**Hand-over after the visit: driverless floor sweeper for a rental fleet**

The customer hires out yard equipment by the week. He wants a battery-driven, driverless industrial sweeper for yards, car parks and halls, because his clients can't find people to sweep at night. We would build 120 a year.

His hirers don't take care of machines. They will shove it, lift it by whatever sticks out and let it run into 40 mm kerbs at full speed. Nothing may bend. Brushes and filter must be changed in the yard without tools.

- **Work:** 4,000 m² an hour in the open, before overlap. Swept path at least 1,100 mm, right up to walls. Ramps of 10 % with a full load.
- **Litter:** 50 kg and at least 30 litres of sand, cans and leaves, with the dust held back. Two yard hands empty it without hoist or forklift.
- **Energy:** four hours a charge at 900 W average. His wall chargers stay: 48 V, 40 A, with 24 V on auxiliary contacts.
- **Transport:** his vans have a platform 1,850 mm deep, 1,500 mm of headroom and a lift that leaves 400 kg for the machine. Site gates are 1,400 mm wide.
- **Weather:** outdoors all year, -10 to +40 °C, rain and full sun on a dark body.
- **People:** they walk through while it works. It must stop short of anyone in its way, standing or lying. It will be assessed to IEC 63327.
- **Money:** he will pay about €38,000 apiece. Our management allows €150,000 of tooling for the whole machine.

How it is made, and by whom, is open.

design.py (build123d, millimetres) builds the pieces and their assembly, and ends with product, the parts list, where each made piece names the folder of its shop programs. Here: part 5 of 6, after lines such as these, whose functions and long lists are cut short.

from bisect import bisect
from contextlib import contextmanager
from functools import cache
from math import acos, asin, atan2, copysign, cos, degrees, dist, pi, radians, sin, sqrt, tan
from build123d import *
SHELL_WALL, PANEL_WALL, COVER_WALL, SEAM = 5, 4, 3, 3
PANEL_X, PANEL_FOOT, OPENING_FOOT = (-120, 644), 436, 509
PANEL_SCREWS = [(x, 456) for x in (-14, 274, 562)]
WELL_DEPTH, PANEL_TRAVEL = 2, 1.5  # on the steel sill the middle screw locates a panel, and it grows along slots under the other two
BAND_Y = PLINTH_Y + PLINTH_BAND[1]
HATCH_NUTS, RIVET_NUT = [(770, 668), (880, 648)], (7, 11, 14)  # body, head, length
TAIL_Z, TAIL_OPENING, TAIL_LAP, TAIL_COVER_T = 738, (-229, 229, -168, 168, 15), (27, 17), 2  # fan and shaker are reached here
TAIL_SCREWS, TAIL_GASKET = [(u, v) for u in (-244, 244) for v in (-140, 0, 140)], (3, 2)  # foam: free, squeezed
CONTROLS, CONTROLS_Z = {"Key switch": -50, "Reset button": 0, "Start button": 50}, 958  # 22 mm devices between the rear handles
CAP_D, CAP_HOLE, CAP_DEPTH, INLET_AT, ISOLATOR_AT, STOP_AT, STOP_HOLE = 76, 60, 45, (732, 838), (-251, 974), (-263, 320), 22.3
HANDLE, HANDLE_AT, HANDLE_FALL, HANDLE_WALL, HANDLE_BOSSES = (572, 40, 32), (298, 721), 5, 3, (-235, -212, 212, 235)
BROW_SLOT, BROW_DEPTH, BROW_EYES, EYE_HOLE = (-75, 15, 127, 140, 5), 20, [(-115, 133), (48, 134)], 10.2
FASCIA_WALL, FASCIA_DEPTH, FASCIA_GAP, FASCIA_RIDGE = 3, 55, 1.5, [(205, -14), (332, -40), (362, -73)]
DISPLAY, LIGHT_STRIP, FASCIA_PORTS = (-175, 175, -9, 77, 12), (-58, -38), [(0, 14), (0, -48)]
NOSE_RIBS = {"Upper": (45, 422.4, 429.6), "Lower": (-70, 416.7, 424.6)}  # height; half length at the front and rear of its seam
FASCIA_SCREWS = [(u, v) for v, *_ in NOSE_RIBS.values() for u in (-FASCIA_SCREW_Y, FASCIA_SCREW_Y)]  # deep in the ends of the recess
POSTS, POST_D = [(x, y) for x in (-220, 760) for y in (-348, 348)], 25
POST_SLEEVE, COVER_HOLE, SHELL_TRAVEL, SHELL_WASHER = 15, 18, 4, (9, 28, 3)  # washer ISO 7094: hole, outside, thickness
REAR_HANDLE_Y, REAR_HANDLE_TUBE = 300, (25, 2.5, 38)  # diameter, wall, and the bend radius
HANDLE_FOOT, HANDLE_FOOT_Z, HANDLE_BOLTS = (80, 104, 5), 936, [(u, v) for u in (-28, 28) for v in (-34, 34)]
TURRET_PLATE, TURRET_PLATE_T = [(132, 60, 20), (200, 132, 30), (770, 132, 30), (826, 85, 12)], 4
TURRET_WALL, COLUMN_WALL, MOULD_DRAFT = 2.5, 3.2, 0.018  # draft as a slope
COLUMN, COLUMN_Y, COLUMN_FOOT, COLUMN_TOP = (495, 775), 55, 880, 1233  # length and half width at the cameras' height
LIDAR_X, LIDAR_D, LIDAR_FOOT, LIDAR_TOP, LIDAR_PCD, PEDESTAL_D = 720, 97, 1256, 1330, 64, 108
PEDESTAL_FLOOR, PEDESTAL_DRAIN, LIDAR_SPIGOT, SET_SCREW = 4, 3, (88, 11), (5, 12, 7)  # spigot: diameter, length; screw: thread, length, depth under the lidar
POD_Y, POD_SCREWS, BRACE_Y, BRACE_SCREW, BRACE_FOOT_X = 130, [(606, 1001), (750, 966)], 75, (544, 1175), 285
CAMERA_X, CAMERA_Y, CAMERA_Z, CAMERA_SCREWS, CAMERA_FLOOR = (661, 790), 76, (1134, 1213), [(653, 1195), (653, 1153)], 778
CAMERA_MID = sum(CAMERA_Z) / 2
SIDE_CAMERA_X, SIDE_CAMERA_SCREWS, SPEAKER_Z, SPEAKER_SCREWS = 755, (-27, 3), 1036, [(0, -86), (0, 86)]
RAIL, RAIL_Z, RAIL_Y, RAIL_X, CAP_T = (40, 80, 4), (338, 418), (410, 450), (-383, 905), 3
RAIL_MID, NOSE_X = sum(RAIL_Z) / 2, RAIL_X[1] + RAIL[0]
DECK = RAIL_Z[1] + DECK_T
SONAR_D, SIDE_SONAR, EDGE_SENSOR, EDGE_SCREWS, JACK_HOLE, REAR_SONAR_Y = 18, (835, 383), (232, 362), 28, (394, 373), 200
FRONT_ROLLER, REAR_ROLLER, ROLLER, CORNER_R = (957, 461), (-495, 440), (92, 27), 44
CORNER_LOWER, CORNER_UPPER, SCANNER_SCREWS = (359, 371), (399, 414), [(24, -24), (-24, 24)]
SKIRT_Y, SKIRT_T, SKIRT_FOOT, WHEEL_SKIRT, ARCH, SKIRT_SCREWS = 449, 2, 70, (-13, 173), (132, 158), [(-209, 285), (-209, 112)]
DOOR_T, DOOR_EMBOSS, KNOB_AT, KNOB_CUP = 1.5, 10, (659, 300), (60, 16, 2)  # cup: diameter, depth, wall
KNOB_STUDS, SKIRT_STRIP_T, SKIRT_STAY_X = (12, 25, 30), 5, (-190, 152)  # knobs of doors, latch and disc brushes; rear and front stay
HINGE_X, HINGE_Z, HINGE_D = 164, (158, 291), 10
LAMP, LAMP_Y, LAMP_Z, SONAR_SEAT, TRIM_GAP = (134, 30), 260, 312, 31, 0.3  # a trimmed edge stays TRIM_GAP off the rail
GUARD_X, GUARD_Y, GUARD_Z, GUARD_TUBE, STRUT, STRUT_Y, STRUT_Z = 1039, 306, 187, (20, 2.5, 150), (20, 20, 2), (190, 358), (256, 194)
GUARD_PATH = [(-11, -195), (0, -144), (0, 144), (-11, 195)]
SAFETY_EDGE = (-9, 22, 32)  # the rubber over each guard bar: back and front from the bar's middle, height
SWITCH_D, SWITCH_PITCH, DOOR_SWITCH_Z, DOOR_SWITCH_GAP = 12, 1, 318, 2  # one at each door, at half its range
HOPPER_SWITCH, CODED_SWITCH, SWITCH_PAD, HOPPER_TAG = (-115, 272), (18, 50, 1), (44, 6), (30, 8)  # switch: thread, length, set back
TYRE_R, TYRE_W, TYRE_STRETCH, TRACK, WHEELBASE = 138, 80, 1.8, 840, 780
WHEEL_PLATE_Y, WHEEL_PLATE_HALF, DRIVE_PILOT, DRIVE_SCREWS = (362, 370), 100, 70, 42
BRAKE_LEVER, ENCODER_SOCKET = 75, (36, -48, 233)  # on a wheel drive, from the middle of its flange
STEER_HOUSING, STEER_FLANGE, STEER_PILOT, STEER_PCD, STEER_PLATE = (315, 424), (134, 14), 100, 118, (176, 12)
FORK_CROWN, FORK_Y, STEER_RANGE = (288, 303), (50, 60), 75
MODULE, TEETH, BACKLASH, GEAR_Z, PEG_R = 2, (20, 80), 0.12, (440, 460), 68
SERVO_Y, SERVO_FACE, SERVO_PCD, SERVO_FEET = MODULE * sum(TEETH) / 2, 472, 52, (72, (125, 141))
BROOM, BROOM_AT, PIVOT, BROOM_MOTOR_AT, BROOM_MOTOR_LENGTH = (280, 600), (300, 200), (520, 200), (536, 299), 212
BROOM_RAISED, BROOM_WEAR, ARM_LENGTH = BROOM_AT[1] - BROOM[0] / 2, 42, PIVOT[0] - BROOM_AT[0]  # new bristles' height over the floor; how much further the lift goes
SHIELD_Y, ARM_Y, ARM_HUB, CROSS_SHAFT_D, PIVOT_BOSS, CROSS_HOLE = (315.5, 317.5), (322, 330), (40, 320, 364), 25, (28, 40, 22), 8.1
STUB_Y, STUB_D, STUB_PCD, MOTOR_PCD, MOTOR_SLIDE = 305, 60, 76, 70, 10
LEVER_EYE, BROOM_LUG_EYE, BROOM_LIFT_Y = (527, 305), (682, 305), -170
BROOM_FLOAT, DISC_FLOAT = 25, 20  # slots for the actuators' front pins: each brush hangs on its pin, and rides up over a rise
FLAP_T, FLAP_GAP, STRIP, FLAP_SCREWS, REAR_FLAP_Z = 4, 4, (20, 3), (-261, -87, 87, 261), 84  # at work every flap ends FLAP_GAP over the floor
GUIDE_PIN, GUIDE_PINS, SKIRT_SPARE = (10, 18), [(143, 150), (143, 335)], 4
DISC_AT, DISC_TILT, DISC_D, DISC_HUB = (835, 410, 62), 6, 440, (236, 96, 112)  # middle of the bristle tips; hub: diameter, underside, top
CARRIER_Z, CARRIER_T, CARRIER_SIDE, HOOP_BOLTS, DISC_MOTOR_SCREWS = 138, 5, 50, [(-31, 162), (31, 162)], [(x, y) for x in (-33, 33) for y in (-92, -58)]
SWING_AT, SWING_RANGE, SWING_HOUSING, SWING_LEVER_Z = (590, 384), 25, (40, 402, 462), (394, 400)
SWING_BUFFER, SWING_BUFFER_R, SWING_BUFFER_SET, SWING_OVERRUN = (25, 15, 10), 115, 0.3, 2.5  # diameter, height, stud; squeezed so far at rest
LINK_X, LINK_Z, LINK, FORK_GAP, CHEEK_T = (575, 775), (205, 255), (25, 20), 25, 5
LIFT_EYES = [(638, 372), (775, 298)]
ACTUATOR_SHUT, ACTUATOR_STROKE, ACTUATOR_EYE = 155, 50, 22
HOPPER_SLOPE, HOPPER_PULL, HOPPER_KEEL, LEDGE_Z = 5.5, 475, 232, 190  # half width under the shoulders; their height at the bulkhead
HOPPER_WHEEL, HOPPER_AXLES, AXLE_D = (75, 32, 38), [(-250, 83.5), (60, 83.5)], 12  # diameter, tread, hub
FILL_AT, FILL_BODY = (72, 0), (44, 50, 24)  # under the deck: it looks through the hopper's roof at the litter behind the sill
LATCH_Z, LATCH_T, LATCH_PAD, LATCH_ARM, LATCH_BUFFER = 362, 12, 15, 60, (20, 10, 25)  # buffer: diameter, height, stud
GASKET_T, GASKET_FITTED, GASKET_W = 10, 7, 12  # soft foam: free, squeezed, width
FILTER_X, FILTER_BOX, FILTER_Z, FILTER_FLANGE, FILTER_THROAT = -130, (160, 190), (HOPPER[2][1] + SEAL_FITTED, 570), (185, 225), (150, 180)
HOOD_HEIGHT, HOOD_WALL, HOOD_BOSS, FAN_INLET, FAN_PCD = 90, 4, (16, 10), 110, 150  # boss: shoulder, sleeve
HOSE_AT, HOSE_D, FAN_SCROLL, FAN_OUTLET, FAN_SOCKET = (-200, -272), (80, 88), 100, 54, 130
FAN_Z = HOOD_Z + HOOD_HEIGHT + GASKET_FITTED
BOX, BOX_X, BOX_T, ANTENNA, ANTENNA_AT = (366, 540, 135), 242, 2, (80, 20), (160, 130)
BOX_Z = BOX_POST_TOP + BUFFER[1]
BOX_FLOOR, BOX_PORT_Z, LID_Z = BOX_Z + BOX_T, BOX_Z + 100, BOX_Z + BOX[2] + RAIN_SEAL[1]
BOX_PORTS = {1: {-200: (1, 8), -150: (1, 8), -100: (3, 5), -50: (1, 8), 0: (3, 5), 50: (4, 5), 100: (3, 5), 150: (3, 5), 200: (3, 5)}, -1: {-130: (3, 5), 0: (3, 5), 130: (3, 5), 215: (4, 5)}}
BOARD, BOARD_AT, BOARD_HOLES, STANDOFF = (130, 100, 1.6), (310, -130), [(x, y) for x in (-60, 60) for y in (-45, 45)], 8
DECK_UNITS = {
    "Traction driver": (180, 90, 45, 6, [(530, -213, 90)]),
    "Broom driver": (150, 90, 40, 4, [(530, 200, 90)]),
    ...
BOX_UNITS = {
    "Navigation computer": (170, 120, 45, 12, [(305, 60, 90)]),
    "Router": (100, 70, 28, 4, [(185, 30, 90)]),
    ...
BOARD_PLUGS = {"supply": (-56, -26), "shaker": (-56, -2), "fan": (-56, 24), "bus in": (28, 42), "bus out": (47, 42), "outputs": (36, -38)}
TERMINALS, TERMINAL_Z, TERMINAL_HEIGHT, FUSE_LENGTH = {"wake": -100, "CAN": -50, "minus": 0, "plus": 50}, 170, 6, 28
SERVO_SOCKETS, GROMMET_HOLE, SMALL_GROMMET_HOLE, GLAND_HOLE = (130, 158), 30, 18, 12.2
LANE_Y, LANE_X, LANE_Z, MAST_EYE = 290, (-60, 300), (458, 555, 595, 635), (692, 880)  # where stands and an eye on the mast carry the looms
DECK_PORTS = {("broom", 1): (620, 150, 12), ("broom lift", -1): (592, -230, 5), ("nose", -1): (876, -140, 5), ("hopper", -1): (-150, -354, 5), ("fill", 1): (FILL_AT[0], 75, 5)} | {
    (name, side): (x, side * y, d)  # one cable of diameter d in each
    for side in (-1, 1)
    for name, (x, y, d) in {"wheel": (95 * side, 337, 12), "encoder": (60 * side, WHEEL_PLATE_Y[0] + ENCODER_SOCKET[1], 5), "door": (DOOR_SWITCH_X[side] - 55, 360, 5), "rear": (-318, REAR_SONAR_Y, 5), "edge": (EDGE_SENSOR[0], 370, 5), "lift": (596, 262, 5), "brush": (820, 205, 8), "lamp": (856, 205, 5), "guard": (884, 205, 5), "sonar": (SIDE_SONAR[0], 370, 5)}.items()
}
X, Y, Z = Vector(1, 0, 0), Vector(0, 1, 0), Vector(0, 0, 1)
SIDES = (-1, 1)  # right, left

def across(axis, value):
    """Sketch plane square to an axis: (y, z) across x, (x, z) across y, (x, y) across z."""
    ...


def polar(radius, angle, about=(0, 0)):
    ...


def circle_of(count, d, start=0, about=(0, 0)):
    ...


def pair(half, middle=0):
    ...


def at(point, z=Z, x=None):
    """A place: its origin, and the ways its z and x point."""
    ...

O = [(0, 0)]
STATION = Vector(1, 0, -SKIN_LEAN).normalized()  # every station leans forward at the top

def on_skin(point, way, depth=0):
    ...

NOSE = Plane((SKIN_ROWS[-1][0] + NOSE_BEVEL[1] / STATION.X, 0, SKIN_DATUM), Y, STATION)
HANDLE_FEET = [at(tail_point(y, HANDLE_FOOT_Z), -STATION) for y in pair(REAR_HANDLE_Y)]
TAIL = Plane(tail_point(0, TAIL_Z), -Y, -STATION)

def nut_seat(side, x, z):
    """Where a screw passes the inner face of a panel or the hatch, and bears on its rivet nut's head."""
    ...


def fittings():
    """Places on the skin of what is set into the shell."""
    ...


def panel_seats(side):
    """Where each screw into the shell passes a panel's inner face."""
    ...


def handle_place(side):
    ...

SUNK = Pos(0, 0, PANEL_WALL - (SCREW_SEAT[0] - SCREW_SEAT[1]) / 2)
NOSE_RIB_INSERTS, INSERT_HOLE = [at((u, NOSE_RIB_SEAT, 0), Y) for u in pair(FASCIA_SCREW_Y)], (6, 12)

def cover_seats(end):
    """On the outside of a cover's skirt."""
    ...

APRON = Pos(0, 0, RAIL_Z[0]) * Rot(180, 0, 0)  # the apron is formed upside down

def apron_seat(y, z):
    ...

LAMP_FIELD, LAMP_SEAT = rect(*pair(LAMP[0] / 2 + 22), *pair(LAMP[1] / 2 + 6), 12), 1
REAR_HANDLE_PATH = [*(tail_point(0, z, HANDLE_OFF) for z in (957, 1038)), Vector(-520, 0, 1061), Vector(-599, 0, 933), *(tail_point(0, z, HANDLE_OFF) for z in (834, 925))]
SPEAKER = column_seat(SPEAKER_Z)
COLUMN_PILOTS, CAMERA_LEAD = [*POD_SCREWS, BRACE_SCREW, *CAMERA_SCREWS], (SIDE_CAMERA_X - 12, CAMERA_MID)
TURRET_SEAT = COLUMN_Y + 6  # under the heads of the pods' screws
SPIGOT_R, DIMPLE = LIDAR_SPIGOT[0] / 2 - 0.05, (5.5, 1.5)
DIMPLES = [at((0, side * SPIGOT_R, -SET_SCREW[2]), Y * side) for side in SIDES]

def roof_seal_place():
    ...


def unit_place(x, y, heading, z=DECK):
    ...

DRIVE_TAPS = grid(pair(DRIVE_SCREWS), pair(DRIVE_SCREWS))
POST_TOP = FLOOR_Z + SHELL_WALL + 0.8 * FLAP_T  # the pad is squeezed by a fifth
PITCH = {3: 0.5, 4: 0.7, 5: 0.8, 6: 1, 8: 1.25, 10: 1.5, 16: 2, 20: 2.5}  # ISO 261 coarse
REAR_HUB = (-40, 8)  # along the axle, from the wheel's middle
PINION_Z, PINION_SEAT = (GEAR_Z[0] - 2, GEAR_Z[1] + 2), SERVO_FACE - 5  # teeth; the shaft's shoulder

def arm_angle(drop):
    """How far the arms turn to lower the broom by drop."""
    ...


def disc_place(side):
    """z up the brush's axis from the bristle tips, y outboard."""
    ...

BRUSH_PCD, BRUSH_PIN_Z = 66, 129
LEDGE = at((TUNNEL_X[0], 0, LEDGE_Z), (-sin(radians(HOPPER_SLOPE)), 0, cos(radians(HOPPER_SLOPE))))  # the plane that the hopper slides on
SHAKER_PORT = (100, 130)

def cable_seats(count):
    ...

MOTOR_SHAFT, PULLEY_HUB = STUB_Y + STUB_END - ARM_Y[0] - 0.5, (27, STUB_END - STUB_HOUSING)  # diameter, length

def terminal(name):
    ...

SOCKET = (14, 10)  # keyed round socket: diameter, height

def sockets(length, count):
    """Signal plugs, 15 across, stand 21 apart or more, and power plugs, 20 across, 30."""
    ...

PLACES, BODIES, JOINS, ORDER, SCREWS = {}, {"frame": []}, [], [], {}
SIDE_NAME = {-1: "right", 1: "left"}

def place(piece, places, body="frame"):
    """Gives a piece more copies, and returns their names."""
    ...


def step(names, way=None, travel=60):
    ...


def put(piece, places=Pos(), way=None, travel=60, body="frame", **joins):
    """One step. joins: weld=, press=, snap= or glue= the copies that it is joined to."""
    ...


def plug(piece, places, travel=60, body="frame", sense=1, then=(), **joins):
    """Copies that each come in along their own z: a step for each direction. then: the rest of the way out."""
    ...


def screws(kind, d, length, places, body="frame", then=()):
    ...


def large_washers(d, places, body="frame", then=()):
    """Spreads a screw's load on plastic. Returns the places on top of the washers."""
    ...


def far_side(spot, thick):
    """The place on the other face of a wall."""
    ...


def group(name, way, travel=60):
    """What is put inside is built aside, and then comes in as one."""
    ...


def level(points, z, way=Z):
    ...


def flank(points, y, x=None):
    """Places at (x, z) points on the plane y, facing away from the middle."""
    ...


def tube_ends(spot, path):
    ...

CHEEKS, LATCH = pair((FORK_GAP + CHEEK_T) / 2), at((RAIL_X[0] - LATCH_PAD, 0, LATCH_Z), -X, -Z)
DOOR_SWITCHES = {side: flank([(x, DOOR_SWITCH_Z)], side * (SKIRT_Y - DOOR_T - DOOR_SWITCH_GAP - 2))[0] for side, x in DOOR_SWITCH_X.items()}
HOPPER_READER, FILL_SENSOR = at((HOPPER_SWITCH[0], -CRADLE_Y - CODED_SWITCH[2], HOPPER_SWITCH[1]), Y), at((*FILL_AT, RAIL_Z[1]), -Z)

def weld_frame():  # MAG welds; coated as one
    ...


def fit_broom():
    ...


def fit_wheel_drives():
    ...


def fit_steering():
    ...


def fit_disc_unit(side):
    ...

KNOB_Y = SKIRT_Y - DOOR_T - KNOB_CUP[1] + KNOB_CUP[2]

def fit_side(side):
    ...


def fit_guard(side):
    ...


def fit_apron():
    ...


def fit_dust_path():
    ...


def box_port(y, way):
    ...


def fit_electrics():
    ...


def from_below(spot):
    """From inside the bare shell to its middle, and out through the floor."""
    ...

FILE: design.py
def fit_rear_handle(side, spot):
    bow, top, slope = Pos(0, side * REAR_HANDLE_Y), REAR_HANDLE_PATH[2], (REAR_HANDLE_PATH[3] - REAR_HANDLE_PATH[2]).normalized()
    plug("Handle backing", [far_side(spot, SHELL_WALL)], 20, then=from_below(spot))
    with group(f"{SIDE_NAME[side]} rear handle", -X):
        tube = put("Rear handle", bow, -X, weld=put("Handle foot", spot))
        plug("Handle plug", tube_ends(bow, REAR_HANDLE_PATH), 12, then=[Y * 40], press=tube)
        put("Thumb rest", bow * at(top + slope * 42, slope), slope.cross(Y), 20, glue=tube)

def fit_shell():
    seats, inside = fittings(), Pos(0, 0, -SHELL_WALL) * Rot(180, 0, 0)
    for end, name in enumerate(("Rear cover", "Front cover")):
        put(name, way=Z, travel=820)
        screws("Button", 5, 8, cover_seats(end))
    with group("shell", Z, 760):
        shell = put("Shell")
        plug("Rivet nut M5", seats["nuts"], 20, crimp=shell)  # drawn without the legs that spread behind the wall
        spots = [seat * Pos(0, 0, -SHELL_WALL) * Rot(0, 0, 90) for seat in seats["tail"]]
        lugs = [name for spot in spots for name in plug("Panel lug", [spot], 40, sense=-1, then=from_below(spot), weld=shell)]
        plug("Insert M5x8", spots, 15, press=lugs)  # knurled, and sunk in hot
        for name, (height, *_) in NOSE_RIBS.items():
            spot = NOSE.location * Pos(0, height) * Rot(90, 0, 0)
            with group(f"{name.lower()} nose rib", [X * -600, Y * 950]):
                plug("Insert M5x8", [spot * insert for insert in NOSE_RIB_INSERTS], 15, press=put(f"{name} nose rib", spot, weld=shell))
        for name, key, turn, rise, hollow in (("Charging inlet", "inlet", 62, 0.1, 0.4), ("Battery isolator", "isolator", 0, 0.3, 0.25)):  # the wall curves under flange and nut
            plug(name, [seats[key] * Pos(0, 0, rise) * Rot(0, 0, turn)])
            plug("Back nut M58", [seats[key] * inside * Pos(0, 0, hollow)], 50, then=from_below(seats[key]))
        plug("Emergency stop button", [seats["stop"]])
        plug("Back nut M22", [seats["stop"] * inside], 50)
        for name in CONTROLS:
            plug(name, [seats[name]])
            plug("Back nut M22", [seats[name] * inside], 50, then=from_below(seats[name]))
        for side, spot in zip(SIDES, HANDLE_FEET):
            fit_rear_handle(side, spot)
        screws("Button", 6, 16, [seat * Pos(0, 0, HANDLE_FOOT[2]) for seat in seats["handles"]])
        plug("Brow depth sensor", [NOSE.location], snap=shell)
        for spot in (NOSE.location * Pos(*eye) for eye in BROW_EYES):
            plug("Docking receiver", [spot])
            plug("Back nut M10", [spot * inside], 30, then=from_below(spot))
        put("Turret plate", way=Z)
        screws("Button", 4, 16, [seat * Pos(0, 0, TURRET_PLATE_T) for seat in seats["plate"]])
        for seat in seats["plate"]:
            up = Plane(seat).z_dir
            under = at(on_skin(seat.position - up * 20, up, SHELL_WALL).position, -up)
            plug("Lock nut M4", large_washers(4, [under], then=from_below(seat)), 20, then=from_below(seat))
    for x, y in POSTS:
        seat, out = level([(x, y)], POST_TOP)[0], [Vector(sum(PANEL_X) / 2 - x, 0, 100), Y * y]
        plug("Shell pad", [seat * Pos(0, 0, -FLAP_T)], 20, then=out)
        plug("Shell washer", [seat], 20, then=out)
        screws("Hexagon", 8, 16, [seat * Pos(0, 0, SHELL_WASHER[2])], then=out)
    with group("fascia", STATION, 80):
        fascia = put("Fascia", NOSE.location)
        plug("Display", [NOSE.location * Pos(0, 0, FASCIA_RIDGE[0][1])], glue=fascia)  # acrylic foam tape
        plug("Light strip", [NOSE.location], glue=fascia)
    screws("Button", 5, 14, large_washers(5, [NOSE.location * Pos(u, v, -FASCIA_DEPTH) for u, v in FASCIA_SCREWS]))


def fit_turret():
    for side in SIDES:
        put("Roof seal", roof_seal_place() * Rot(90 - 90 * side, 0, 0), [Z * 40, Y * (150 * side)], glue=["Mast-1"])
    with group("column", Z, 340):
        column = put("Turret column")
        for side in SIDES:
            blocks = [at((x, side * (COLUMN_Y - COLUMN_WALL + (CAMERA_MID - z) * MOULD_DRAFT), z), (0, -side, -MOULD_DRAFT)) for x, z in COLUMN_PILOTS]
            plug("Screw block", blocks, 20, then=[Z * -320], glue=column)
        put("Loudspeaker", SPEAKER * Pos(0, 0, -COLUMN_WALL), [X * -3, Z * -240])
        screws("Button", 4, 10, [SPEAKER * Pos(*spot) for spot in SPEAKER_SCREWS])
    put("Lidar pedestal", Pos(LIDAR_X, 0, COLUMN_TOP), Z)
    screws("Button", 6, 16, level(circle_of(3, LIDAR_PCD, 0, (LIDAR_X, 0)), COLUMN_TOP + PEDESTAL_FLOOR))
    foot = Pos(LIDAR_X, 0, LIDAR_FOOT) * Rot(0, 0, 180)  # the wrong way round, its screws stand on the pedestal's
    with group("lidar", Z):
        step(place("Lidar", foot) + place("Lidar cap", Pos(LIDAR_X, 0, LIDAR_TOP)))
        put("Lidar foot", foot, -Z)
        screws("Cap", 6, 20, [foot * spot for spot in level(circle_of(3, LIDAR_PCD), -LIDAR_SPIGOT[1], -Z)])
    screws("Set", *SET_SCREW[:2], [foot * spot * Pos(0, 0, SET_SCREW[1] - DIMPLE[1] - 0.5) for spot in DIMPLES])
    with group("cameras", X, 150):
        put("Camera housing")
        put("Stereo camera", way=X)
        screws("Tapping", 4.2, 13, [at((CAMERA_FLOOR + 3, y, CAMERA_MID), X) for y in pair(62)])
        cameras = [spot for y in pair(CAMERA_Y) for spot in flank([(SIDE_CAMERA_X, CAMERA_MID)], y)]
        plug("Side camera", cameras)
        for side, spot in zip(SIDES, cameras):
            screws("Button", 4, 10, [spot * at((u, 0, -TURRET_WALL), -Z) for u in SIDE_CAMERA_SCREWS], then=[Y * (-30 * side), Z * 60])
    with group("brace", Z, 220):
        put("Left brace", way=Y, glue=put("Right brace"))  # solvent cement
    for side in SIDES:
        put(f"{SIDE_NAME[side].title()} pod", way=Y * side, travel=120)
        screws("Tapping", 4.2, 13, flank(POD_SCREWS, side * TURRET_SEAT) + flank([BRACE_SCREW, *CAMERA_SCREWS], side * (COLUMN_Y + 3)))


def fit_panels():
    for side in SIDES:
        seats = [seat * SUNK for seat in panel_seats(side)]
        with group(f"{SIDE_NAME[side]} panel", Y * side, 120):
            put(f"{SIDE_NAME[side].title()} panel seal", way=Y * -side, travel=120, glue=put(f"{SIDE_NAME[side].title()} panel"))
            plug("Side handle", [handle_place(side)])
            screws("Tapping", 4.2, 13, [handle_place(side) * at((u, 0, -PANEL_WALL - 0.1), -Z) for u in HANDLE_BOSSES])
        screws("Countersunk", 5, 20, seats)
        screws("Button", 5, 8, flank(PANEL_SCREWS, side * (BAND_Y - WELL_DEPTH)))  # snug, 0.4 N m over the patch's drag: the panel slides under them
    with group("tail cover", TAIL.z_dir, 220):
        cover = put("Tail cover", TAIL.location * Pos(0, 0, TAIL_GASKET[1]))
        plug("Tail gasket", [TAIL.location * Pos(0, 0, TAIL_GASKET[1] - TAIL_GASKET[0])], sense=-1, glue=cover)
    screws("Button", 5, 16, [seat * Pos(0, 0, TAIL_GASKET[1] + TAIL_COVER_T) for seat in fittings()["tail"]])
    with group("hatch", Y):
        put("Hatch seal", way=-Y, glue=put("Hatch"))
    screws("Countersunk", 5, 20, [nut_seat(1, *nut) * SUNK for nut in HATCH_NUTS])


def put_together():
    weld_frame()
    fit_wheel_drives()
    fit_broom()
    fit_steering()
    for side in SIDES:
        fit_guard(side)
    fit_apron()
    for side in SIDES:
        fit_disc_unit(side)
        fit_side(side)
    fit_dust_path()
    fit_electrics()
    fit_shell()
    fit_turret()
    fit_panels()


def copies(piece, shape):
    return [spot * shape for spot in PLACES[piece]]


# ---------------------------------------------------------------- wiring loom
# Main and return cables are single cores of 25 mm2. All others hold both supply leads, and their signal cores, in one sheath:
# feeder 2 x 6 mm2, branch 2 x 2.5, large motor 3 x 2.5, small motor 3 x 1. Plugs, and the ties that bundle the cables, are left out
MAIN, RETURN, FEEDER, BRANCH = (12, "red rubber"), (12, "black rubber"), (12, "grey rubber"), (8, "red rubber")
LARGE_MOTOR, MOTOR, SIGNAL = (12, "orange rubber"), (8, "orange rubber"), (5, "black rubber")
LOOM_BEND, UNDER_SHELL, BOX_LOOP_Z, TRUNK_X, OVER_PLUGS = 3.4, LANE_Z[0], BOX_Z + 120, 470, 580  # bend radius in diameters, then where the looms run


def lead(kind, *way):
    """A cable round the corners given. A body's name among them makes the rest of it ride on that body."""
    (d, finish), body, corners = kind, "frame", []
    for item in way:
        if isinstance(item, str):
            body = item
        else:
            corners += [(body, Vector(p)) for p in (item if isinstance(item, list) else [item])]
    runs = [b - a for (_, a), (_, b) in zip(corners, corners[1:])]
    reach = [0, *(max(LOOM_BEND * d * tan(radians(a.get_angle(b)) / 2), 2) for a, b in zip(runs, runs[1:])), 0]
    through = []
    for run, (first, a), (second, b), after, before in zip(runs, corners, corners[1:], reach, reach[1:]):
        along = run.normalized()
        ends = [(first, a + along * after), (second, b - along * before)]
        if run.length < after + before + 1:
            ends = [(second if after else first, a + run * (after / (after + before)))]
        through += [[on, [round(v, 2) for v in p], [round(v, 4) for v in along]] for on, p in ends]
    return {"d": d, "finish": finish, "through": through}


def leaving(name, k, z=BOX_LOOP_Z, copy=0):
    """Up out of a unit's socket k to the height z."""
    length, _, height, count, spots = {**DECK_UNITS, **BOX_UNITS}[name]
    top = (unit_place(*spots[copy], DECK if name in DECK_UNITS else BOX_FLOOR) * Pos(*sockets(length, count)[k], height + SOCKET[1])).position
    return [top, (top.X, top.Y, z)]


def into(*socket, **more):
    return leaving(*socket, **more)[::-1]


def board_plug(name):
    x, y = (a + b for a, b in zip(BOARD_AT, BOARD_PLUGS[name]))
    return [(x, y, z) for z in (BOX_FLOOR + STANDOFF + BOARD[2], BOX_PORT_Z)]


def out_of_box(y, seat=0, way=1):
    """Through one seat of a grommet in the front (1) or rear wall, as far as the trunk."""
    u, v = cable_seats(BOX_PORTS[way][y][0])[seat]
    return [(box_port(y, way) * Pos(u, v, w)).position for w in (-28, 42 + v)]


def through_deck(name, side, low, high=UNDER_SHELL):
    x, y, _ = DECK_PORTS[name, side]
    return [(x, y, high), (x, y, low)]


def up_the_mast(seat, x, y):
    """Past the mast, through one of five seats in its eye, and on up the column at x, y."""
    (u, v), z = polar(7, 72 * seat, (MAST_EYE[0], 0)), MAST_EYE[1]
    return [(u, 65 + v, z - 90), (u, v, z - 45), (u, v, z + 110), (x, y, z + 150)]


def behind(spot, depth, run):
    """Toward the back of a fitting that reaches depth behind its place."""
    return [(spot * Pos(0, 0, -w)).position for w in (depth + run, depth)]


def supply_cables():
    seats, fuses = fittings(), "Fuse box"
    battery = lambda name, run: behind(terminal(name), -FUSE_LENGTH * (name == "plus"), -run)[::-1]
    back_of = lambda fitting, u, v=0, depth=CAP_DEPTH: behind(seats[fitting] * Pos(u, v), depth, 70)
    lane = lambda k, *xs: [(x, LANE_Y, LANE_Z[k]) for x in xs]
    return [
        lead(MAIN, leaving("Contactor", 0, 620, copy=2), (610, -200, 720), back_of("inlet", -12)),
        lead(MAIN, leaving(fuses, 10, OVER_PLUGS), into("Contactor", 2, OVER_PLUGS, copy=2)),
        lead(RETURN, leaving(fuses, 2, 640), (640, -170, 690), back_of("inlet", 12)),
        lead(MAIN, battery("plus", 48), lane(2, 466, -150), back_of("isolator", 12)),
        lead(MAIN, leaving(fuses, 13, OVER_PLUGS), lane(1, 440, -175), back_of("isolator", -12)),
        lead(RETURN, battery("minus", 30), into(fuses, 12, terminal("minus").position.Z)),
        lead(MAIN, leaving(fuses, 0, OVER_PLUGS), into("Contactor", 0, OVER_PLUGS)),
        lead(MAIN, leaving("Contactor", 2, OVER_PLUGS), into("Contactor", 2, OVER_PLUGS, copy=1)),
        lead(MAIN, leaving(fuses, 1, 605), (620, -60, 605), into("Contactor", 0, 605, copy=1)),
        lead(MAIN, leaving(fuses, 5, OVER_PLUGS), into("Traction driver", 4, OVER_PLUGS)),
        lead(RETURN, leaving(fuses, 6, 605), into("Traction driver", 3, 605)),
        lead(FEEDER, leaving(fuses, 9, OVER_PLUGS), into("Broom driver", 0, OVER_PLUGS)),
        lead(BRANCH, leaving(fuses, 4, 555), into("Disc driver", 0, 555)),
        lead(BRANCH, leaving(fuses, 3, SERVO_FACE + SERVO_SOCKETS[0]), [(u, SERVO_Y, SERVO_FACE + SERVO_SOCKETS[0]) for u in (620, WHEELBASE - 42)]),
        lead(BRANCH, leaving(fuses, 11, 610), (TRUNK_X, -200, 700), out_of_box(-200)[::-1], into("Converter 24 V", 0, BOX_LOOP_Z)),
        lead(BRANCH, leaving(fuses, 7, 700), (TRUNK_X, -50, 760), out_of_box(-50)[::-1], into("Converter 12 V", 1, BOX_LOOP_Z)),
        lead(BRANCH, leaving(fuses, 8, LANE_Z[3]), lane(3, 440, FILTER_X), [(FILTER_X, v, FAN_Z + FAN_SOCKET) for v in (LANE_Y - 40, 48)]),
        lead(BRANCH, leaving("Safety controller", 4), board_plug("supply")[::-1]),
        lead(BRANCH, leaving("Converter 24 V", 1), (135, 0, BOX_LOOP_Z), into("Safety controller", 2)),
        lead(BRANCH, leaving("Converter 12 V", 0), into("Navigation computer", 6)),
        lead(SIGNAL, battery("CAN", 45), (460, -120, 640), into("Traction driver", 5, 550)),
        lead(SIGNAL, leaving("Contactor", 1, 600, copy=2), (600, -200, 690), back_of("inlet", -6, -18)),
        lead(SIGNAL, battery("wake", 45), (600, -215, 700), back_of("inlet", 6, -18)),
        lead(SIGNAL, leaving(fuses, 14, LANE_Z[3] + 8), [(x, LANE_Y, LANE_Z[3] + 8) for x in (440, -200)], (-260, 150, 900), back_of("Key switch", 4, depth=47)),
    ]


def safety_cables():
    safety, seats, scanner_z = "Safety controller", fittings(), CORNER_UPPER[1] + 16
    forward = lambda k, y, seat: [*leaving(safety, k), *out_of_box(y, seat), (TRUNK_X + 8 * seat, y - 10, 740)]
    rearward = lambda k, y, seat: [*leaving(safety, k), *out_of_box(y, seat, -1)]
    cables = [
        lead(SIGNAL, rearward(0, 130, 0), behind(seats["stop"], 47, 60)),
        lead(SIGNAL, rearward(18, 215, 0), (-100, 120, 930), behind(seats["Reset button"], 47, 60)),
        lead(SIGNAL, rearward(19, 215, 1), (-100, 135, 935), behind(seats["Start button"], 47, 60)),
        lead(SIGNAL, rearward(20, 0, 2), (-60, -40, 925), behind(seats["Key switch"] * Pos(-4, 0), 47, 60)),
        lead(SIGNAL, leaving(safety, 3), into("Navigation computer", 8)),
        *(lead(SIGNAL, forward(9 + k, 150, k), (570, -90 + 10 * k, 660), into("Contactor", 1, 630, copy=k)) for k in range(2)),
        lead(SIGNAL, forward(5, 150, 2), (590, -100, 740), behind(seats["inlet"] * Pos(0, 18), CAP_DEPTH, 70)),
        lead(SIGNAL, rearward(1, -130, 0), (10, -250, 720), (-110, -300, 480), through_deck("hopper", -1, HOPPER_SWITCH[1], 465), behind(HOPPER_READER, CODED_SWITCH[1], 26)),
    ]
    for k, side in enumerate(SIDES):
        end, y = tube_ends(Pos(GUARD_X, side * GUARD_Y, GUARD_Z), GUARD_PATH)[1 - k].position, side * (STRUT_Y[0] - 24)  # down beside the guard's inner strut
        way = [(580, side * 175, 690), (850, side * 205, 560), *through_deck("guard", side, 385, 500), (886, y, 330), (886, y, STRUT_Z[0] - 8)]
        encoder, port = Vector(side * ENCODER_SOCKET[0], side * (WHEEL_PLATE_Y[0] + ENCODER_SOCKET[1]), TYRE_R + ENCODER_SOCKET[2]), (-130, 215)[k]
        aft = [(20, 265, 700), *((x, LANE_Y + 7, UNDER_SHELL) for x in (0, -100)), (-335, 305, 445)] if k else [(20, -255, 720), (10, -305, 470), (-60, -385, 445), (-300, -385, 445)]
        cables += [
            lead(SIGNAL, forward(7 + k, 200, k), way, (970, y, 215), end + X * (SAFETY_EDGE[0] - 25) + Z * 13, end + X * SAFETY_EDGE[0] + Z * 13),
            lead(SIGNAL, forward(*((6, 100, 2), (11, 200, 2))[k]), (480, side * 250, 690), (420, side * 308, 660), (420, side * 308, UNDER_SHELL + 15), through_deck("door", side, DOOR_SWITCH_Z, UNDER_SHELL + 15), behind(DOOR_SWITCHES[side], 45, 38)),
            lead(SIGNAL, forward(12 + k, 100, k), (580, side * 190, 705), (845, side * 290, 560), (865, side * 305, 445), [(x, side * v, scanner_z) for x, v in ((885, 395), (898, 445), (FRONT_ROLLER[0] - 32, 445))]),
            lead(SIGNAL, rearward(14 + k, port, 1 + k), aft, [(x, side * 425, scanner_z) for x in (-345, REAR_ROLLER[0] + 32)]),
            lead(SIGNAL, rearward(16 + k, port, 2 + k), (30, side * 300, 730), through_deck("encoder", side, encoder.Z, 660), encoder),
        ]
    return cables


def control_cables():
    computer, junction, shaker_z = "Navigation computer", "Output junction", FILTER_Z[1] + 28
    return [
        lead(SIGNAL, leaving(computer, 0), board_plug("bus in")[::-1]),
        lead(SIGNAL, board_plug("bus out"), out_of_box(-100, 2), (TRUNK_X, -100, 760), into("Traction driver", 2, 640)),
        lead(SIGNAL, leaving(computer, 2), out_of_box(0, 0), (TRUNK_X, 120, 760), into("Broom driver", 1, 660)),
        lead(SIGNAL, leaving("Broom driver", 3, 535), (620, 270, 535), into("Disc driver", 1, 535)),
        lead(SIGNAL, leaving("Disc driver", 2, SERVO_FACE + SERVO_SOCKETS[1]), [(u, SERVO_Y, SERVO_FACE + SERVO_SOCKETS[1]) for u in (700, WHEELBASE - 42)]),
        lead(SIGNAL, leaving(computer, 7), into("Router", 1)),
        lead(SIGNAL, leaving("Router", 0), out_of_box(-100, 1), (TRUNK_X, -110, 780), (560, -240, 640), into("Sensor hub", 0, 560)),
        lead(SIGNAL, leaving("Router", 3), out_of_box(130, 1, -1), (20, 140, 760), (0, 256, 640), into("Sensor hub", 7, 520, copy=1)),
        lead(SIGNAL, leaving("Router", 2), out_of_box(130, 2, -1), [(x, ANTENNA_AT[1], LID_Z + 12) for x in (12, ANTENNA_AT[0] - ANTENNA[0] / 2)]),
        lead(MOTOR, board_plug("outputs"), out_of_box(-150), (TRUNK_X, -150, 760), (560, -190, 660), into(junction, 0, 590)),
        lead(SIGNAL, board_plug("fan"), out_of_box(0, 1, -1), [(FILTER_X + u, 0, FAN_Z + FAN_SOCKET) for u in (90, 48)]),
        lead(SIGNAL, board_plug("shaker"), out_of_box(0, 0, -1), (17, 60, 790), [(FILTER_X + SHAKER_PORT[0], SHAKER_PORT[1], z) for z in (730, shaker_z)], [(FILTER_X + u, 0, shaker_z) for u in (SHAKER_PORT[0], 40)]),
        lead(SIGNAL, leaving(junction, 6, 620), (860, -100, 625), behind(NOSE.location * Pos(*FASCIA_PORTS[1]), -FASCIA_RIDGE[0][1], 50)),
    ]


def actuator_gland(rear, front, y, motor_side, toward):
    """The last run to the gland in the side of an actuator's gearbox."""
    start = Vector(xyz(rear, y))
    gland = (at(start, Vector(xyz(front, y)) - start, -motor_side) * Pos(-20, 0, 30)).position
    return [gland + toward * 65, gland + toward * 20]


def drive_cables():
    junction, cables = "Output junction", []
    for k, side in enumerate(SIDES):
        name, x, disc = SIDE_NAME[side], DECK_PORTS["wheel", side][0], disc_place(side)
        lamp = APRON * apron_seat(-side * LAMP_Y, LAMP_Z)
        cables += [
            lead(LARGE_MOTOR, leaving("Traction driver", k, 565), [(440, -278, 565), (440, -LANE_Y, UNDER_SHELL)] if side < 0 else [(440, -235, 565), (462, -130, 510), (465, 100, UNDER_SHELL), (445, LANE_Y, UNDER_SHELL)], (x + 90, side * LANE_Y, UNDER_SHELL), through_deck("wheel", side, TYRE_R + 205, UNDER_SHELL + 10), (side * 46, side * (WHEEL_PLATE_Y[0] - 25), TYRE_R + 205)),
            lead(MOTOR, leaving("Disc driver", 3 + k, 520 - 15 * k), [(860, 150, 520)][k:], through_deck("brush", side, 375, 505), (884, side * 225, 375), f"{name} carrier", behind(disc * at((0, -70, CARRIER_Z + CARRIER_T), -Z), 135, 42)),
            lead(SIGNAL, leaving(junction, 2 + k, 495 + 10 * k), [(706, -60, 505), (680, 120, 505)][:2 * k], through_deck("lift", side, 350, 490), (620, side * 215, 330), (670, side * 240, 335), f"{name} actuator", actuator_gland(*LIFT_EYES, side * SWING_AT[1], -Z, Y * -side)),
            lead(SIGNAL, leaving(junction, 5 - k, 490 + 15 * k), [(830, -170, 505), (875, 140, 505)][:2 * k], through_deck("lamp", side, 394, 490), (880, side * LAMP_Y, 394), behind(lamp, 22 + LAMP_SEAT, 42)),
        ]
    return cables + [
        lead(LARGE_MOTOR, leaving("Broom driver", 2, 560), through_deck("broom", 1, 315, 560), (622, 40, 305), "broom arms", [xyz(BROOM_MOTOR_AT, ARM_Y[0] - BROOM_MOTOR_LENGTH - run) for run in (70, 0)]),
        lead(SIGNAL, leaving(junction, 1, 485), through_deck("broom lift", -1, 385, 485), (690, -275, 385), "broom actuator", actuator_gland(BROOM_LUG_EYE, LEVER_EYE, BROOM_LIFT_Y, Z, -Y)),
    ]


def sensor_cables():
    computer, hub = "Navigation computer", "Sensor hub"
    forward = lambda k, y, seat: [*leaving(computer, k), *out_of_box(y, seat)]
    cables = [
        lead(SIGNAL, forward(10, 50, 2), up_the_mast(0, LIDAR_X, 0), (LIDAR_X, 0, LIDAR_FOOT)),
        lead(SIGNAL, forward(11, 50, 1), up_the_mast(2, 700, 12), [(x, 12, CAMERA_MID) for x in (700, CAMERA_FLOOR - 16)]),
        *(lead(SIGNAL, forward(*socket), up_the_mast(side, CAMERA_LEAD[0], side * 25), [xyz(CAMERA_LEAD, side * y) for y in (25, CAMERA_Y)]) for side, socket in zip(SIDES, ((9, 50, 3), (5, 50, 0)))),
        lead(SIGNAL, forward(4, 0, 1), up_the_mast(3, 700, -8)[:3], behind(SPEAKER * Pos(-8, 0), COLUMN_WALL + 10, 64)),
        lead(SIGNAL, forward(1, -100, 0), (600, -45, 740), (720, -45, 710), behind(NOSE.location * Pos(*FASCIA_PORTS[0]), -FASCIA_RIDGE[0][1], 50)),
        lead(SIGNAL, forward(3, 0, 2), (600, -45, 780), behind(NOSE.location * Pos(sum(BROW_SLOT[:2]) / 2, sum(BROW_SLOT[2:4]) / 2), BROW_DEPTH, 40)),
        *(lead(SIGNAL, leaving(hub, 1 + k, 700), behind(NOSE.location * Pos(*eye), 14, 40)) for k, eye in enumerate(BROW_EYES)),
        lead(SIGNAL, leaving(hub, 5, 500), through_deck("nose", -1, 355, 500), behind(APRON * apron_seat(0, LAMP_Z), 24 + LAMP_SEAT, 27)),
        lead(SIGNAL, leaving(hub, 4, 480, copy=1), (45, 215, 480), (45, 120, 480), through_deck("fill", 1, RAIL_Z[1] - 30, 480), (FILL_AT[0], 45, RAIL_Z[1] - 30), (FILL_AT[0], FILL_BODY[1] / 2, RAIL_Z[1] - 18)),
    ]
    for k, side in enumerate(SIDES):
        over = lambda z: [(850, -220, z), (850, 290, z)][:2 * k]
        cables += [
            lead(SIGNAL, leaving(hub, 6 - 2 * k, 485 + 55 * k), over(540), (SIDE_SONAR[0], side * 305, UNDER_SHELL), through_deck("sonar", side, SIDE_SONAR[1]), xyz(SIDE_SONAR, side * (RAIL_Y[1] - 24))),
            lead(SIGNAL, leaving(hub, 5 + k, 500 - 10 * k, copy=1), [(x, LANE_Y, UNDER_SHELL) for x in (-100, 40)] if k else [(48, 230, 490), (48, -275, 480)], (150, side * 275, 475), through_deck("edge", side, EDGE_SENSOR[1]), xyz(EDGE_SENSOR, side * (RAIL_Y[0] - 14))),
            lead(SIGNAL, leaving(hub, 3 - k, 510 - 10 * k, copy=1), [(-310, 215, 510)][k:], through_deck("rear", side, RAIL_MID, 500), (RAIL_X[0] + 24, side * REAR_SONAR_Y, RAIL_MID)),
        ]
    return cables


# ---------------------------------------------------------------- axes
def hinge(name, on, moves, point, axis, span=None, **more):
    return {"name": name, "type": "hinge", "on": on, "moves": moves, "at": list(point), "axis": list(axis), **({"range": list(span)} if span else {}), **more}


def slide(*where, **more):
    return {**hinge(*where, **more), "type": "slide"}


def knob_joint(name, point, axis, travel):
    return {**hinge(name, "frame", name, point, axis, (0, 360 * travel / PITCH[6]), pitch=PITCH[6], comes_out=True), "type": "screw"}


def xyz(point, y):
    return point[0], y, point[1]


def actuator_joints(name, on, lifts, rear, front, y, stroke, working, slot):
    """The actuator swings on its rear pin. What it lifts hangs on the front pin, at the near end of a slot, until the floor raises it."""
    way = (Vector(xyz(front, y)) - Vector(xyz(rear, y))).normalized()
    return [
        hinge(f"{name} actuator eye", on, f"{name} actuator", xyz(rear, y), Y),
        slide(f"{name} lift", f"{name} actuator", f"{name} rod", xyz(rear, y), way, (0, stroke), after={f"{name} float.slide": 0}),
        {**slide(f"{name} float", lifts, f"{name} pin", xyz(front, y), way, (0, slot), about=list(Y), after={f"{name} lift": working}, holds_by="load"), "type": "turn-slide"},
    ]


def disc_stroke(drop):
    """How far the actuator runs out to lower a disc brush by drop."""
    link, (rear, (x, z)) = LINK_X[1] - LINK_X[0], LIFT_EYES
    return round(dist(rear, (x - link + sqrt(link**2 - drop**2), z - drop)) - dist(rear, (x, z)), 1)


def broom_stroke(drop):
    eye = Vector(*PIVOT) + (Vector(*LEVER_EYE) - Vector(*PIVOT)).rotate(Axis.Z, arm_angle(drop))
    return round(dist(BROOM_LUG_EYE, (eye.X, eye.Y)) - dist(BROOM_LUG_EYE, LEVER_EYE), 1)

def axes():
    """Joints, the pins that close loops, stops and drives. Hinges within a loop take their range from its actuator's stroke."""
    drive = lambda joint, fixed, moving, k, rated, peak, speed, **more: {"joint": joint, "by": [f"{fixed}-{k}", f"{fixed} {moving}-{k}"], "rated": rated, "peak": peak, "speed": speed, **more}
    joints = [
        hinge("steering", "frame", "fork", (WHEELBASE, 0, STEER_HOUSING[0]), Z, pair(STEER_RANGE)),
        hinge("steering pinion", "frame", "pinion", (WHEELBASE, SERVO_Y, SERVO_FACE), Z),
        hinge("front wheel", "fork", "front wheel", (WHEELBASE, 0, TYRE_R), Y),
        *actuator_joints("broom", "frame", "broom arms", BROOM_LUG_EYE, LEVER_EYE, BROOM_LIFT_Y, ACTUATOR_STROKE, broom_stroke(BROOM_RAISED), BROOM_FLOAT),  # from end switch to end switch
        slide("broom skirt", "frame", "broom skirt", xyz(GUIDE_PINS[0], 0), -Z, (-SKIRT_SPARE, BROOM_RAISED)),
        hinge("broom arms", "frame", "broom arms", xyz(PIVOT, 0), Y),
        hinge("broom", "broom arms", "broom", xyz(BROOM_AT, 0), -Y),
        hinge("broom motor", "broom arms", "broom rotor", xyz(BROOM_MOTOR_AT, ARM_Y[0]), -Y),
        hinge("fan", "frame", "impeller", (FILTER_X, 0, FAN_Z), Z),
        # What moves within buttons, key switch, isolator, inlet cap, brake releases, shaker and lidar has no joint here
        knob_joint("latch knob", LATCH.position - X * LATCH_T, -X, KNOB_STUDS[1] - LATCH_T),
        hinge("hopper latch", "frame", "latch", LATCH.position, X, holds_by=["Latch pad-1", "Hopper latch-1"], after={"latch knob": 360}),
        slide("hopper", "frame", "hopper", LEDGE.position, -Plane(LEDGE).x_dir, (0, HOPPER_PULL), after={"latch knob": 360, "hopper latch": 90}, comes_out=True, holds_by=["Latch buffer-1", "Hopper-1"]),
    ]
    loops = [{"between": ["broom rod", "broom pin"], "at": xyz(LEVER_EYE, BROOM_LIFT_Y), "axis": list(Y)}]
    stops = [{"joint": "broom skirt", "at": end, "between": ["Broom shield-1", "Guide pin-3"]} for end in (-SKIRT_SPARE, BROOM_RAISED)]
    stops += [{"joint": "broom float.slide", "at": end, "between": ["Actuator pin-2", "Lift lever-1"]} for end in (0, BROOM_FLOAT)]
    followers = [{"joint": "broom skirt", "between": ["Broom shield-1", "Stub housing-1"], "toward": 1}]
    drives = [
        drive("steering", "Steering servo", "shaft", 1, 60, 120, 45),
        drive("broom", "Broom motor", "shaft", 1, 7.6, 14, 3600),
        drive("broom lift", "Lift actuator", "rod", 1, 1000, 1000, 10, brake=True),
        drive("fan", "Suction fan", "impeller", 1, 0.6, 1.2, 27000),
    ]
    for k, side in enumerate(SIDES, 1):
        name, y, disc = SIDE_NAME[side], side * SWING_AT[1], Plane(disc_place(side))
        joints += [
            hinge(f"{name} wheel", "frame", f"{name} wheel", (0, side * TRACK / 2, TYRE_R), Y),
            hinge(f"{name} swing", "frame", f"{name} swing", (SWING_AT[0], y, SWING_HOUSING[1]), Z * -side, (-SWING_OVERRUN, SWING_RANGE)),
            *actuator_joints(name, f"{name} swing", f"{name} carrier", *LIFT_EYES, y, disc_stroke(60), DISC_FLOAT, DISC_FLOAT),
            hinge(f"{name} lower link", f"{name} swing", f"{name} lower link", (LINK_X[0], y, LINK_Z[0]), Y),
            hinge(f"{name} upper link", f"{name} swing", f"{name} upper link", (LINK_X[0], y, LINK_Z[1]), Y),
            hinge(f"{name} carrier", f"{name} lower link", f"{name} carrier", (LINK_X[1], y, LINK_Z[0]), Y),
            hinge(f"{name} brush", f"{name} carrier", f"{name} brush", disc.from_local_coords((0, 0, CARRIER_Z)), disc.z_dir * -side),
            knob_joint(f"{name} knob", xyz(KNOB_AT, side * KNOB_Y), Y * side, KNOB_STUDS[0]),
            hinge(f"{name} door", "frame", f"{name} door", (HINGE_X, side * (SKIRT_Y + HINGE_D / 2), HINGE_Z[0]), Z * side, (0, 170), after={f"{name} knob": 360 * KNOB_STUDS[0] / PITCH[6]}, lifts_off=True),
            *(hinge(f"{name} {end} roller", "frame", f"{name} {end} roller", (u, side * v, CORNER_LOWER[1]), Z) for end, (u, v) in (("front", FRONT_ROLLER), ("rear", REAR_ROLLER))),
            *(hinge(f"{name} {end} hopper wheel", "hopper", f"{name} {end} hopper wheel", xyz(axle, side * HOPPER_KEEL), Y) for end, axle in zip(("rear", "front"), HOPPER_AXLES)),
        ]
        loops += [
            {"between": [f"{name} upper link", f"{name} carrier"], "at": (LINK_X[1], y, LINK_Z[1]), "axis": list(Y)},
            {"between": [f"{name} rod", f"{name} pin"], "at": xyz(LIFT_EYES[1], y), "axis": list(Y)},
        ]
        stops += [{"joint": f"{name} swing", "at": end, "between": [f"Swing lever-{k}", f"Deck pin-{k}"]} for end in (-SWING_OVERRUN, SWING_RANGE)]
        stops += [{"joint": f"{name} float.slide", "at": end, "between": [f"Actuator pin-{2 * k + 2}", f"Carrier cheek-{2 * k}"]} for end in (0, DISC_FLOAT)]
        drives += [
            drive(f"{name} wheel", "Wheel drive", "shaft", k, 46, 115, 450, brake=True),
            drive(f"{name} brush", "Disc motor", "shaft", k, 6, 12, 720),
            drive(f"{name} lift", "Lift actuator", "rod", k + 1, 1000, 1000, 10, brake=True),
        ]
    return {"joints": joints, "loops": loops, "stops": stops, "followers": followers, "drives": drives}


def sweeping(turns, **more):
    return {"left brush": 360 * turns, "right brush": 360 * turns, "broom": 720 * turns, "fan": 1440 * turns, **more}


def lifts(discs, broom):
    strokes = {"left": discs, "right": discs, "broom": broom}
    return {f"{name} lift": stroke for name, stroke in strokes.items()} | {f"{name} float.slide": 0 for name in strokes}


# ---------------------------------------------------------------- bill of materials
def made(folder, material, finish, **more):
    return {"folder": folder, "material": material, "finish": finish, **more}


def bought(name, material, finish, grams, threads=(), **more):
    return {"bought": name, "material": material, "finish": finish, "grams": grams, **({"threads": list(threads)} if threads else {}), **more}


def threads(axis, centres, d, start, end, male=False, pitch=None):
    ends = lambda centre: [list(across(axis, value).from_local_coords(centre)) for value in (start, end)]
    return [{"male": male, "d": d, "pitch": pitch or PITCH[d], **dict(zip(("from", "to"), ends(centre)))} for centre in centres]


def unit_threads(name):
    return threads("z", [(u, 0) for u in pair(BOX_UNITS[name][0] / 2 - 15)], 5, 0, 11)


STEEL, S355, DC01, C45, FREE_CUTTING, ALUMINIUM, SHEET_ALUMINIUM = "mild steel S235", "structural steel S355", "steel DC01", "steel C45", "free-cutting steel 11SMnPb30", "aluminium 6061-T6", "aluminium 5052-H32"
COAT, BLACK, BODY, TURRET, GLOSS, ZINC = "#303134 paint", "#141416 paint", "#38393c plastic", "#27282a plastic", "#08080a plastic", "zinc steel"
WHEEL_DRIVE = "brushless bevel gear motor 48 V 400 W, 46 N m at the output of its 40:1 gearbox, with two-channel safety encoder and spring brake 6 N m with hand release"
SERVO = "integrated servo motor 48 V 200 W with planetary gearbox 50:1, driver and absolute encoder"
BROOM_MOTOR = "brushless motor 48 V 500 W, 1500 rpm, 3.2 N m, with Hall encoder"
DISC_MOTOR = "sealed brushless flat gear motor 48 V 90 W, 25:1, with Hall encoder"
ACTUATOR = "electric linear actuator 24 V, 1000 N, 10 mm/s, stroke 50, self-locking, with end switches and potentiometer"
FAN = "brushless motor 48 V 300 W, 4500 rpm, with centrifugal fan, driver and Hall encoder"
LIDAR = "lidar 12 V 10 W, 16 lines, 360 degrees, Ethernet"
FOAM_TAPE = "self-adhesive closed-cell EPDM foam tape 8 x 5, cut from the roll"

PIECES = {
    "Deck": made("deck", STEEL, COAT),
    "Side rail": made("side_rail", STEEL, COAT),
    "Front rail": made("front_rail", STEEL, COAT),
    "Rear rail": made("rear_rail", STEEL, COAT),
    "Rail cap": made("rail_cap", STEEL, COAT),
    "Front corner top": made("front_corner_top", STEEL, COAT),
    "Front corner bottom": made("front_corner_bottom", STEEL, COAT),
    "Front corner cheek": made("front_corner_cheek", STEEL, COAT),
    "Rear corner top": made("rear_corner_top", STEEL, COAT),
    "Rear corner bottom": made("rear_corner_bottom", STEEL, COAT),
    "Rear corner cheek": made("rear_corner_cheek", STEEL, COAT),
    "Cross tube": made("cross_tube", STEEL, COAT),
    "Long tube": made("long_tube", STEEL, COAT),
    "Wheel spacer": made("wheel_spacer", STEEL, COAT),
    "Wheel plate": made("wheel_plate", STEEL, COAT),
    "Filter wall": made("filter_wall", STEEL, COAT),
    "Filter foot": made("filter_foot", STEEL, COAT),
    "Filter flange": made("filter_flange", STEEL, COAT),
    "Side plate": made("side_plate", STEEL, COAT),
    "Bulkhead": made("bulkhead", STEEL, COAT),
    "Tunnel hood": made("tunnel_hood", STEEL, COAT),
    "Pivot boss": made("pivot_boss", STEEL, COAT),
    "Guide pin": made("guide_pin", STEEL, COAT),
    "Swing housing": made("swing_housing", STEEL, COAT),
    "Deck pin": made("deck_pin", STEEL, COAT),
    "Spring anchor": made("spring_anchor", STEEL, COAT),
    "Actuator lug": made("actuator_lug", STEEL, COAT),
    "Door lug": made("door_lug", STEEL, COAT),
    "Switch lug": made("switch_lug", STEEL, COAT),
    "Latch pad": made("latch_pad", STEEL, COAT),
    "Sill": made("sill", STEEL, COAT),
    "Cover lug": made("cover_lug", STEEL, COAT),
    "Shell post": made("shell_post", STEEL, COAT),
    "Steering stop": made("steering_stop", STEEL, COAT),
    "Hose spigot": made("hose_spigot", STEEL, COAT),
    "Battery tray": made("battery_tray", STEEL, COAT),
    "Battery stand": made("battery_stand", STEEL, COAT),
    "Thread bush": made("thread_bush", STEEL, COAT),
    "Swing rib": made("swing_rib", STEEL, COAT),
    "Front skirt stay": made("front_skirt_stay", STEEL, COAT),
    "Rear skirt stay": made("rear_skirt_stay", STEEL, COAT),
    "Box post": made("box_post", STEEL, COAT),
    "Loom stand": made("loom_stand", STEEL, COAT),
    "Wheel skirt": made("wheel_skirt", STEEL, COAT),
    "Skirt strip": made("skirt_strip", STEEL, COAT),
    "Left rear skirt": made("left_rear_skirt", STEEL, COAT),
    "Right rear skirt": made("right_rear_skirt", STEEL, COAT),
    "Guard strut": made("guard_strut", STEEL, COAT),
    "Guard carrier": made("guard_carrier", STEEL, COAT),
    "Guard bar": made("guard_bar", STEEL, COAT),
    "Left door": made("left_door", DC01, COAT),
    "Right door": made("right_door", DC01, COAT),
    "Knob cup": made("knob_cup", STEEL, COAT),
    "Guard hanger": made("guard_hanger", S355, COAT),
    "Swing shaft": made("swing_shaft", S355, BLACK),
    "Knuckle cheek": made("knuckle_cheek", S355, BLACK),
    "Lift link": made("lift_link", STEEL, BLACK),
    "Brush flange": made("brush_flange", STEEL, BLACK),
    "Left hopper rail": made("left_hopper_rail", STEEL, BLACK),
    "Right hopper rail": made("right_hopper_rail", STEEL, BLACK),
    "Hopper latch": made("hopper_latch", STEEL, BLACK),
    "Fork crown": made("fork_crown", S355, BLACK),
    "Fork leg": made("fork_leg", STEEL, BLACK),
    "Servo bracket": made("servo_bracket", STEEL, BLACK),
    "Drive arm": made("drive_arm", STEEL, BLACK),
    "Idler arm": made("idler_arm", STEEL, BLACK),
    "Arm hub": made("arm_hub", STEEL, BLACK),
    "Broom shield": made("broom_shield", STEEL, BLACK),
    "Flap bar": made("flap_bar", STEEL, COAT),
    "Lift lever": made("lift_lever", STEEL, BLACK),
    "Swing lever": made("swing_lever", STEEL, BLACK),
    "Buffer pad": made("buffer_pad", STEEL, BLACK),
    "Carrier cheek": made("carrier_cheek", STEEL, BLACK),
    "Disc carrier": made("disc_carrier", STEEL, BLACK),
    "Hoop bracket": made("hoop_bracket", STEEL, BLACK),
    "Hoop strut": made("hoop_strut", STEEL, BLACK),
    "Hoop": made("hoop", STEEL, BLACK),
    "Battery strap": made("battery_strap", STEEL, BLACK),
    "Mast": made("mast", STEEL, BLACK),
    "Mast foot": made("mast_foot", STEEL, BLACK),
    "Mast shim": made("mast_shim", STEEL, ZINC),
    "Mast head": made("mast_head", STEEL, BLACK),
    "Mast eye": made("mast_eye", STEEL, BLACK),
    "Filter frame": made("filter_frame", STEEL, BLACK),
    "Rear handle": made("rear_handle", STEEL, BLACK),
    "Handle foot": made("handle_foot", STEEL, BLACK),
    "Steering stem": made("steering_stem", S355, BLACK, threads=threads("z", O, 20, GEAR_Z[1] + 3, GEAR_Z[1] + 27, True)),
    "Rim half": made("rim_half", DC01, BLACK),
    "Rear hub": made("rear_hub", C45, BLACK),
    "Front hub": made("front_hub", C45, BLACK),
    "Front axle": made("front_axle", C45, ZINC),
    "Steering housing": made("steering_housing", C45, ZINC),
    "Stub housing": made("stub_housing", C45, ZINC),
    "Broom stub": made("broom_stub", C45, ZINC),
    "Cross shaft": made("cross_shaft", C45, ZINC),
    "Hopper axle": made("hopper_axle", STEEL, ZINC),
    "Link pin": made("link_pin", C45, ZINC),
    "Steering gear": made("steering_gear", C45, ZINC),
    "Steering pinion": made("steering_pinion", C45, ZINC),
    "Hub spacer": made("hub_spacer", FREE_CUTTING, ZINC),
    "Axle sleeve": made("axle_sleeve", FREE_CUTTING, ZINC),
    "Stem spacer": made("stem_spacer", FREE_CUTTING, ZINC),
    "Stub spacer": made("stub_spacer", FREE_CUTTING, ZINC),
    "Stub collar": made("stub_collar", FREE_CUTTING, ZINC),
    "End washer": made("end_washer", STEEL, ZINC),
    "Cross strip": made("cross_strip", STEEL, ZINC),
    "Side strip": made("side_strip", STEEL, ZINC),
    "Apron spacer": made("apron_spacer", STEEL, ZINC),
    "Handle backing": made("handle_backing", STEEL, ZINC),
    "Swing spring": made("swing_spring", "spring steel", ZINC),
    "Front flap": made("front_flap", "rubber EPDM", "black rubber"),
    "Rear flap": made("rear_flap", "rubber EPDM", "black rubber"),
    "Side flap": made("side_flap", "rubber EPDM", "black rubber"),
    "Strap pad": made("strap_pad", "rubber EPDM", "black rubber"),
    "Hood gasket": made("hood_gasket", "foam", "black foam"),
    "Mouth gasket": made("mouth_gasket", "foam", "black foam"),
    "Top gasket": made("top_gasket", "foam", "black foam"),
    "Fan gasket": made("fan_gasket", "foam", "black foam"),
    "Lid gasket": made("lid_gasket", "foam", "black foam"),
    "Roof seal": made("roof_seal", "foam", "black foam"),
    "Tail gasket": made("tail_gasket", "foam", "black foam"),
    "Electronics box": made("electronics_box", SHEET_ALUMINIUM, "black anodised aluminium"),
    "Box end": made("box_end", SHEET_ALUMINIUM, "black anodised aluminium"),
    "Box lid": made("box_lid", SHEET_ALUMINIUM, "black anodised aluminium"),
    "Tail cover": made("tail_cover", SHEET_ALUMINIUM, COAT),
    "Lidar pedestal": made("lidar_pedestal", ALUMINIUM, COAT),
    "Controller board": made("controller_board", "FR4", "green plastic"),
    "Shell": made("shell", "HDPE", BODY),
    "Hopper": made("hopper", "HDPE", BODY),
    "Panel lug": made("panel_lug", "HDPE", BODY),
    "Left panel": made("left_panel", "ASA", BODY),
    "Right panel": made("right_panel", "ASA", BODY),
    "Front cover": made("front_cover", "ASA", BODY),
    "Rear cover": made("rear_cover", "ASA", BODY),
    "Apron": made("apron", "ASA", BODY),
    "Filter hood": made("filter_hood", "ASA", BODY),
    "Belt guard": made("belt_guard", "ASA", BODY),
    "Turret plate": made("turret_plate", "acrylic", GLOSS),
    "Fascia": made("fascia", "PC", GLOSS),
    "Side handle": made("side_handle", "PA6-GF30", "#d8cc10 plastic"),
    "Turret column": made("turret_column", "ASA", TURRET),
    "Screw block": made("screw_block", "ASA", TURRET),
    "Left brace": made("left_brace", "ASA", TURRET),
    "Right brace": made("right_brace", "ASA", TURRET),
    "Left pod": made("left_pod", "ASA", TURRET),
    "Right pod": made("right_pod", "ASA", TURRET),
    "Hatch": made("hatch", "PA12", BODY),
    "Camera housing": made("camera_housing", "PA12", TURRET),
    "Upper nose rib": made("upper_nose_rib", "HDPE", BODY),
    "Lower nose rib": made("lower_nose_rib", "HDPE", BODY),
    "Lidar foot": made("lidar_foot", ALUMINIUM, "black anodised aluminium"),
    "Steering plate": made("steering_plate", STEEL, COAT),
    "Hood boss": made("hood_boss", STEEL, COAT),
    "Switch pad": made("switch_pad", STEEL, BLACK, threads=threads("z", O, CODED_SWITCH[0], 0, SWITCH_PAD[1], pitch=SWITCH_PITCH)),
    "Frame gasket": made("frame_gasket", "foam", "black foam"),
    "Shell pad": made("shell_pad", "rubber EPDM", "black rubber"),
    "Wheel drive": bought(WHEEL_DRIVE, "aluminium", "grey paint", 7200, threads("y", DRIVE_TAPS, 8, 0, -16)),
    "Wheel drive shaft": bought(WHEEL_DRIVE, "steel", "steel", 800, threads("z", O, 16, REAR_HUB[1], REAR_HUB[1] + 25, True)),
    "Steering servo": bought(SERVO, "aluminium", "black paint", 2400, threads("z", circle_of(4, SERVO_PCD, 45), 5, 0, 10)),
    "Steering servo shaft": bought(SERVO, "steel", "steel", 100, threads("z", O, 6, PINION_Z[0] + 0.5, PINION_Z[0] + 16.5)),
    "Broom motor": bought(BROOM_MOTOR, "aluminium", "black paint", 4100, threads("z", circle_of(4, MOTOR_PCD, 45), 6, 0, -11)),
    "Broom motor shaft": bought(BROOM_MOTOR, "steel", "steel", 100, threads("z", O, 6, MOTOR_SHAFT, MOTOR_SHAFT - 16)),
    "Disc motor": bought(DISC_MOTOR, "aluminium", "black paint", 2300, threads("z", DISC_MOTOR_SCREWS, 6, CARRIER_Z + CARRIER_T, CARRIER_Z + CARRIER_T + 14)),
    "Disc motor shaft": bought(DISC_MOTOR, "steel", "steel", 80, threads("z", O, 6, DISC_HUB[2] + 1, BRUSH_PIN_Z - 3)),
    "Lift actuator": bought(ACTUATOR, "aluminium", "black paint", 670),
    "Lift actuator rod": bought(ACTUATOR, "stainless steel", "chrome", 220),
    "Suction fan": bought(FAN, "aluminium", "grey paint", 3500, threads("z", circle_of(4, FAN_PCD, 45), 6, -GASKET_FITTED, 7)),
    "Suction fan impeller": bought(FAN, "aluminium", "aluminium", 480),
    "Shaker": bought("enclosed brushless vibrator 24 V 30 W, 200 N at 3000 rpm", "aluminium", "blue paint", 550),
    "Tyre": bought("solid non-marking tyre 276 x 80 for a split rim of 168", "rubber", "#68696c rubber", 3400),
    "Corner roller": bought("bumper roller 92 x 27, bore 12, polyurethane on nylon", "PA6", "#85868a plastic", 170),
    "Roller broom": bought("roller broom 280 x 600, polypropylene bristles, hexagon sockets 32", "PP", "black plastic", 3800),
    "Disc brush": bought("side brush 440, polypropylene bristles", "PP", "#151516 plastic", 1300),
    "Broom pulley": bought("timing pulley HTD 5M, 60 teeth, 15 mm belt, bore 20, keyway 6", "aluminium", "aluminium", 330),
    "Motor pulley": bought("flanged timing pulley HTD 5M, 24 teeth, 15 mm belt, bore 14, keyway 5", "steel", ZINC, 135),
    "Toothed belt": bought("timing belt HTD 5M, 15 wide, endless, 725 long, 145 teeth", "rubber", "black rubber", 37),
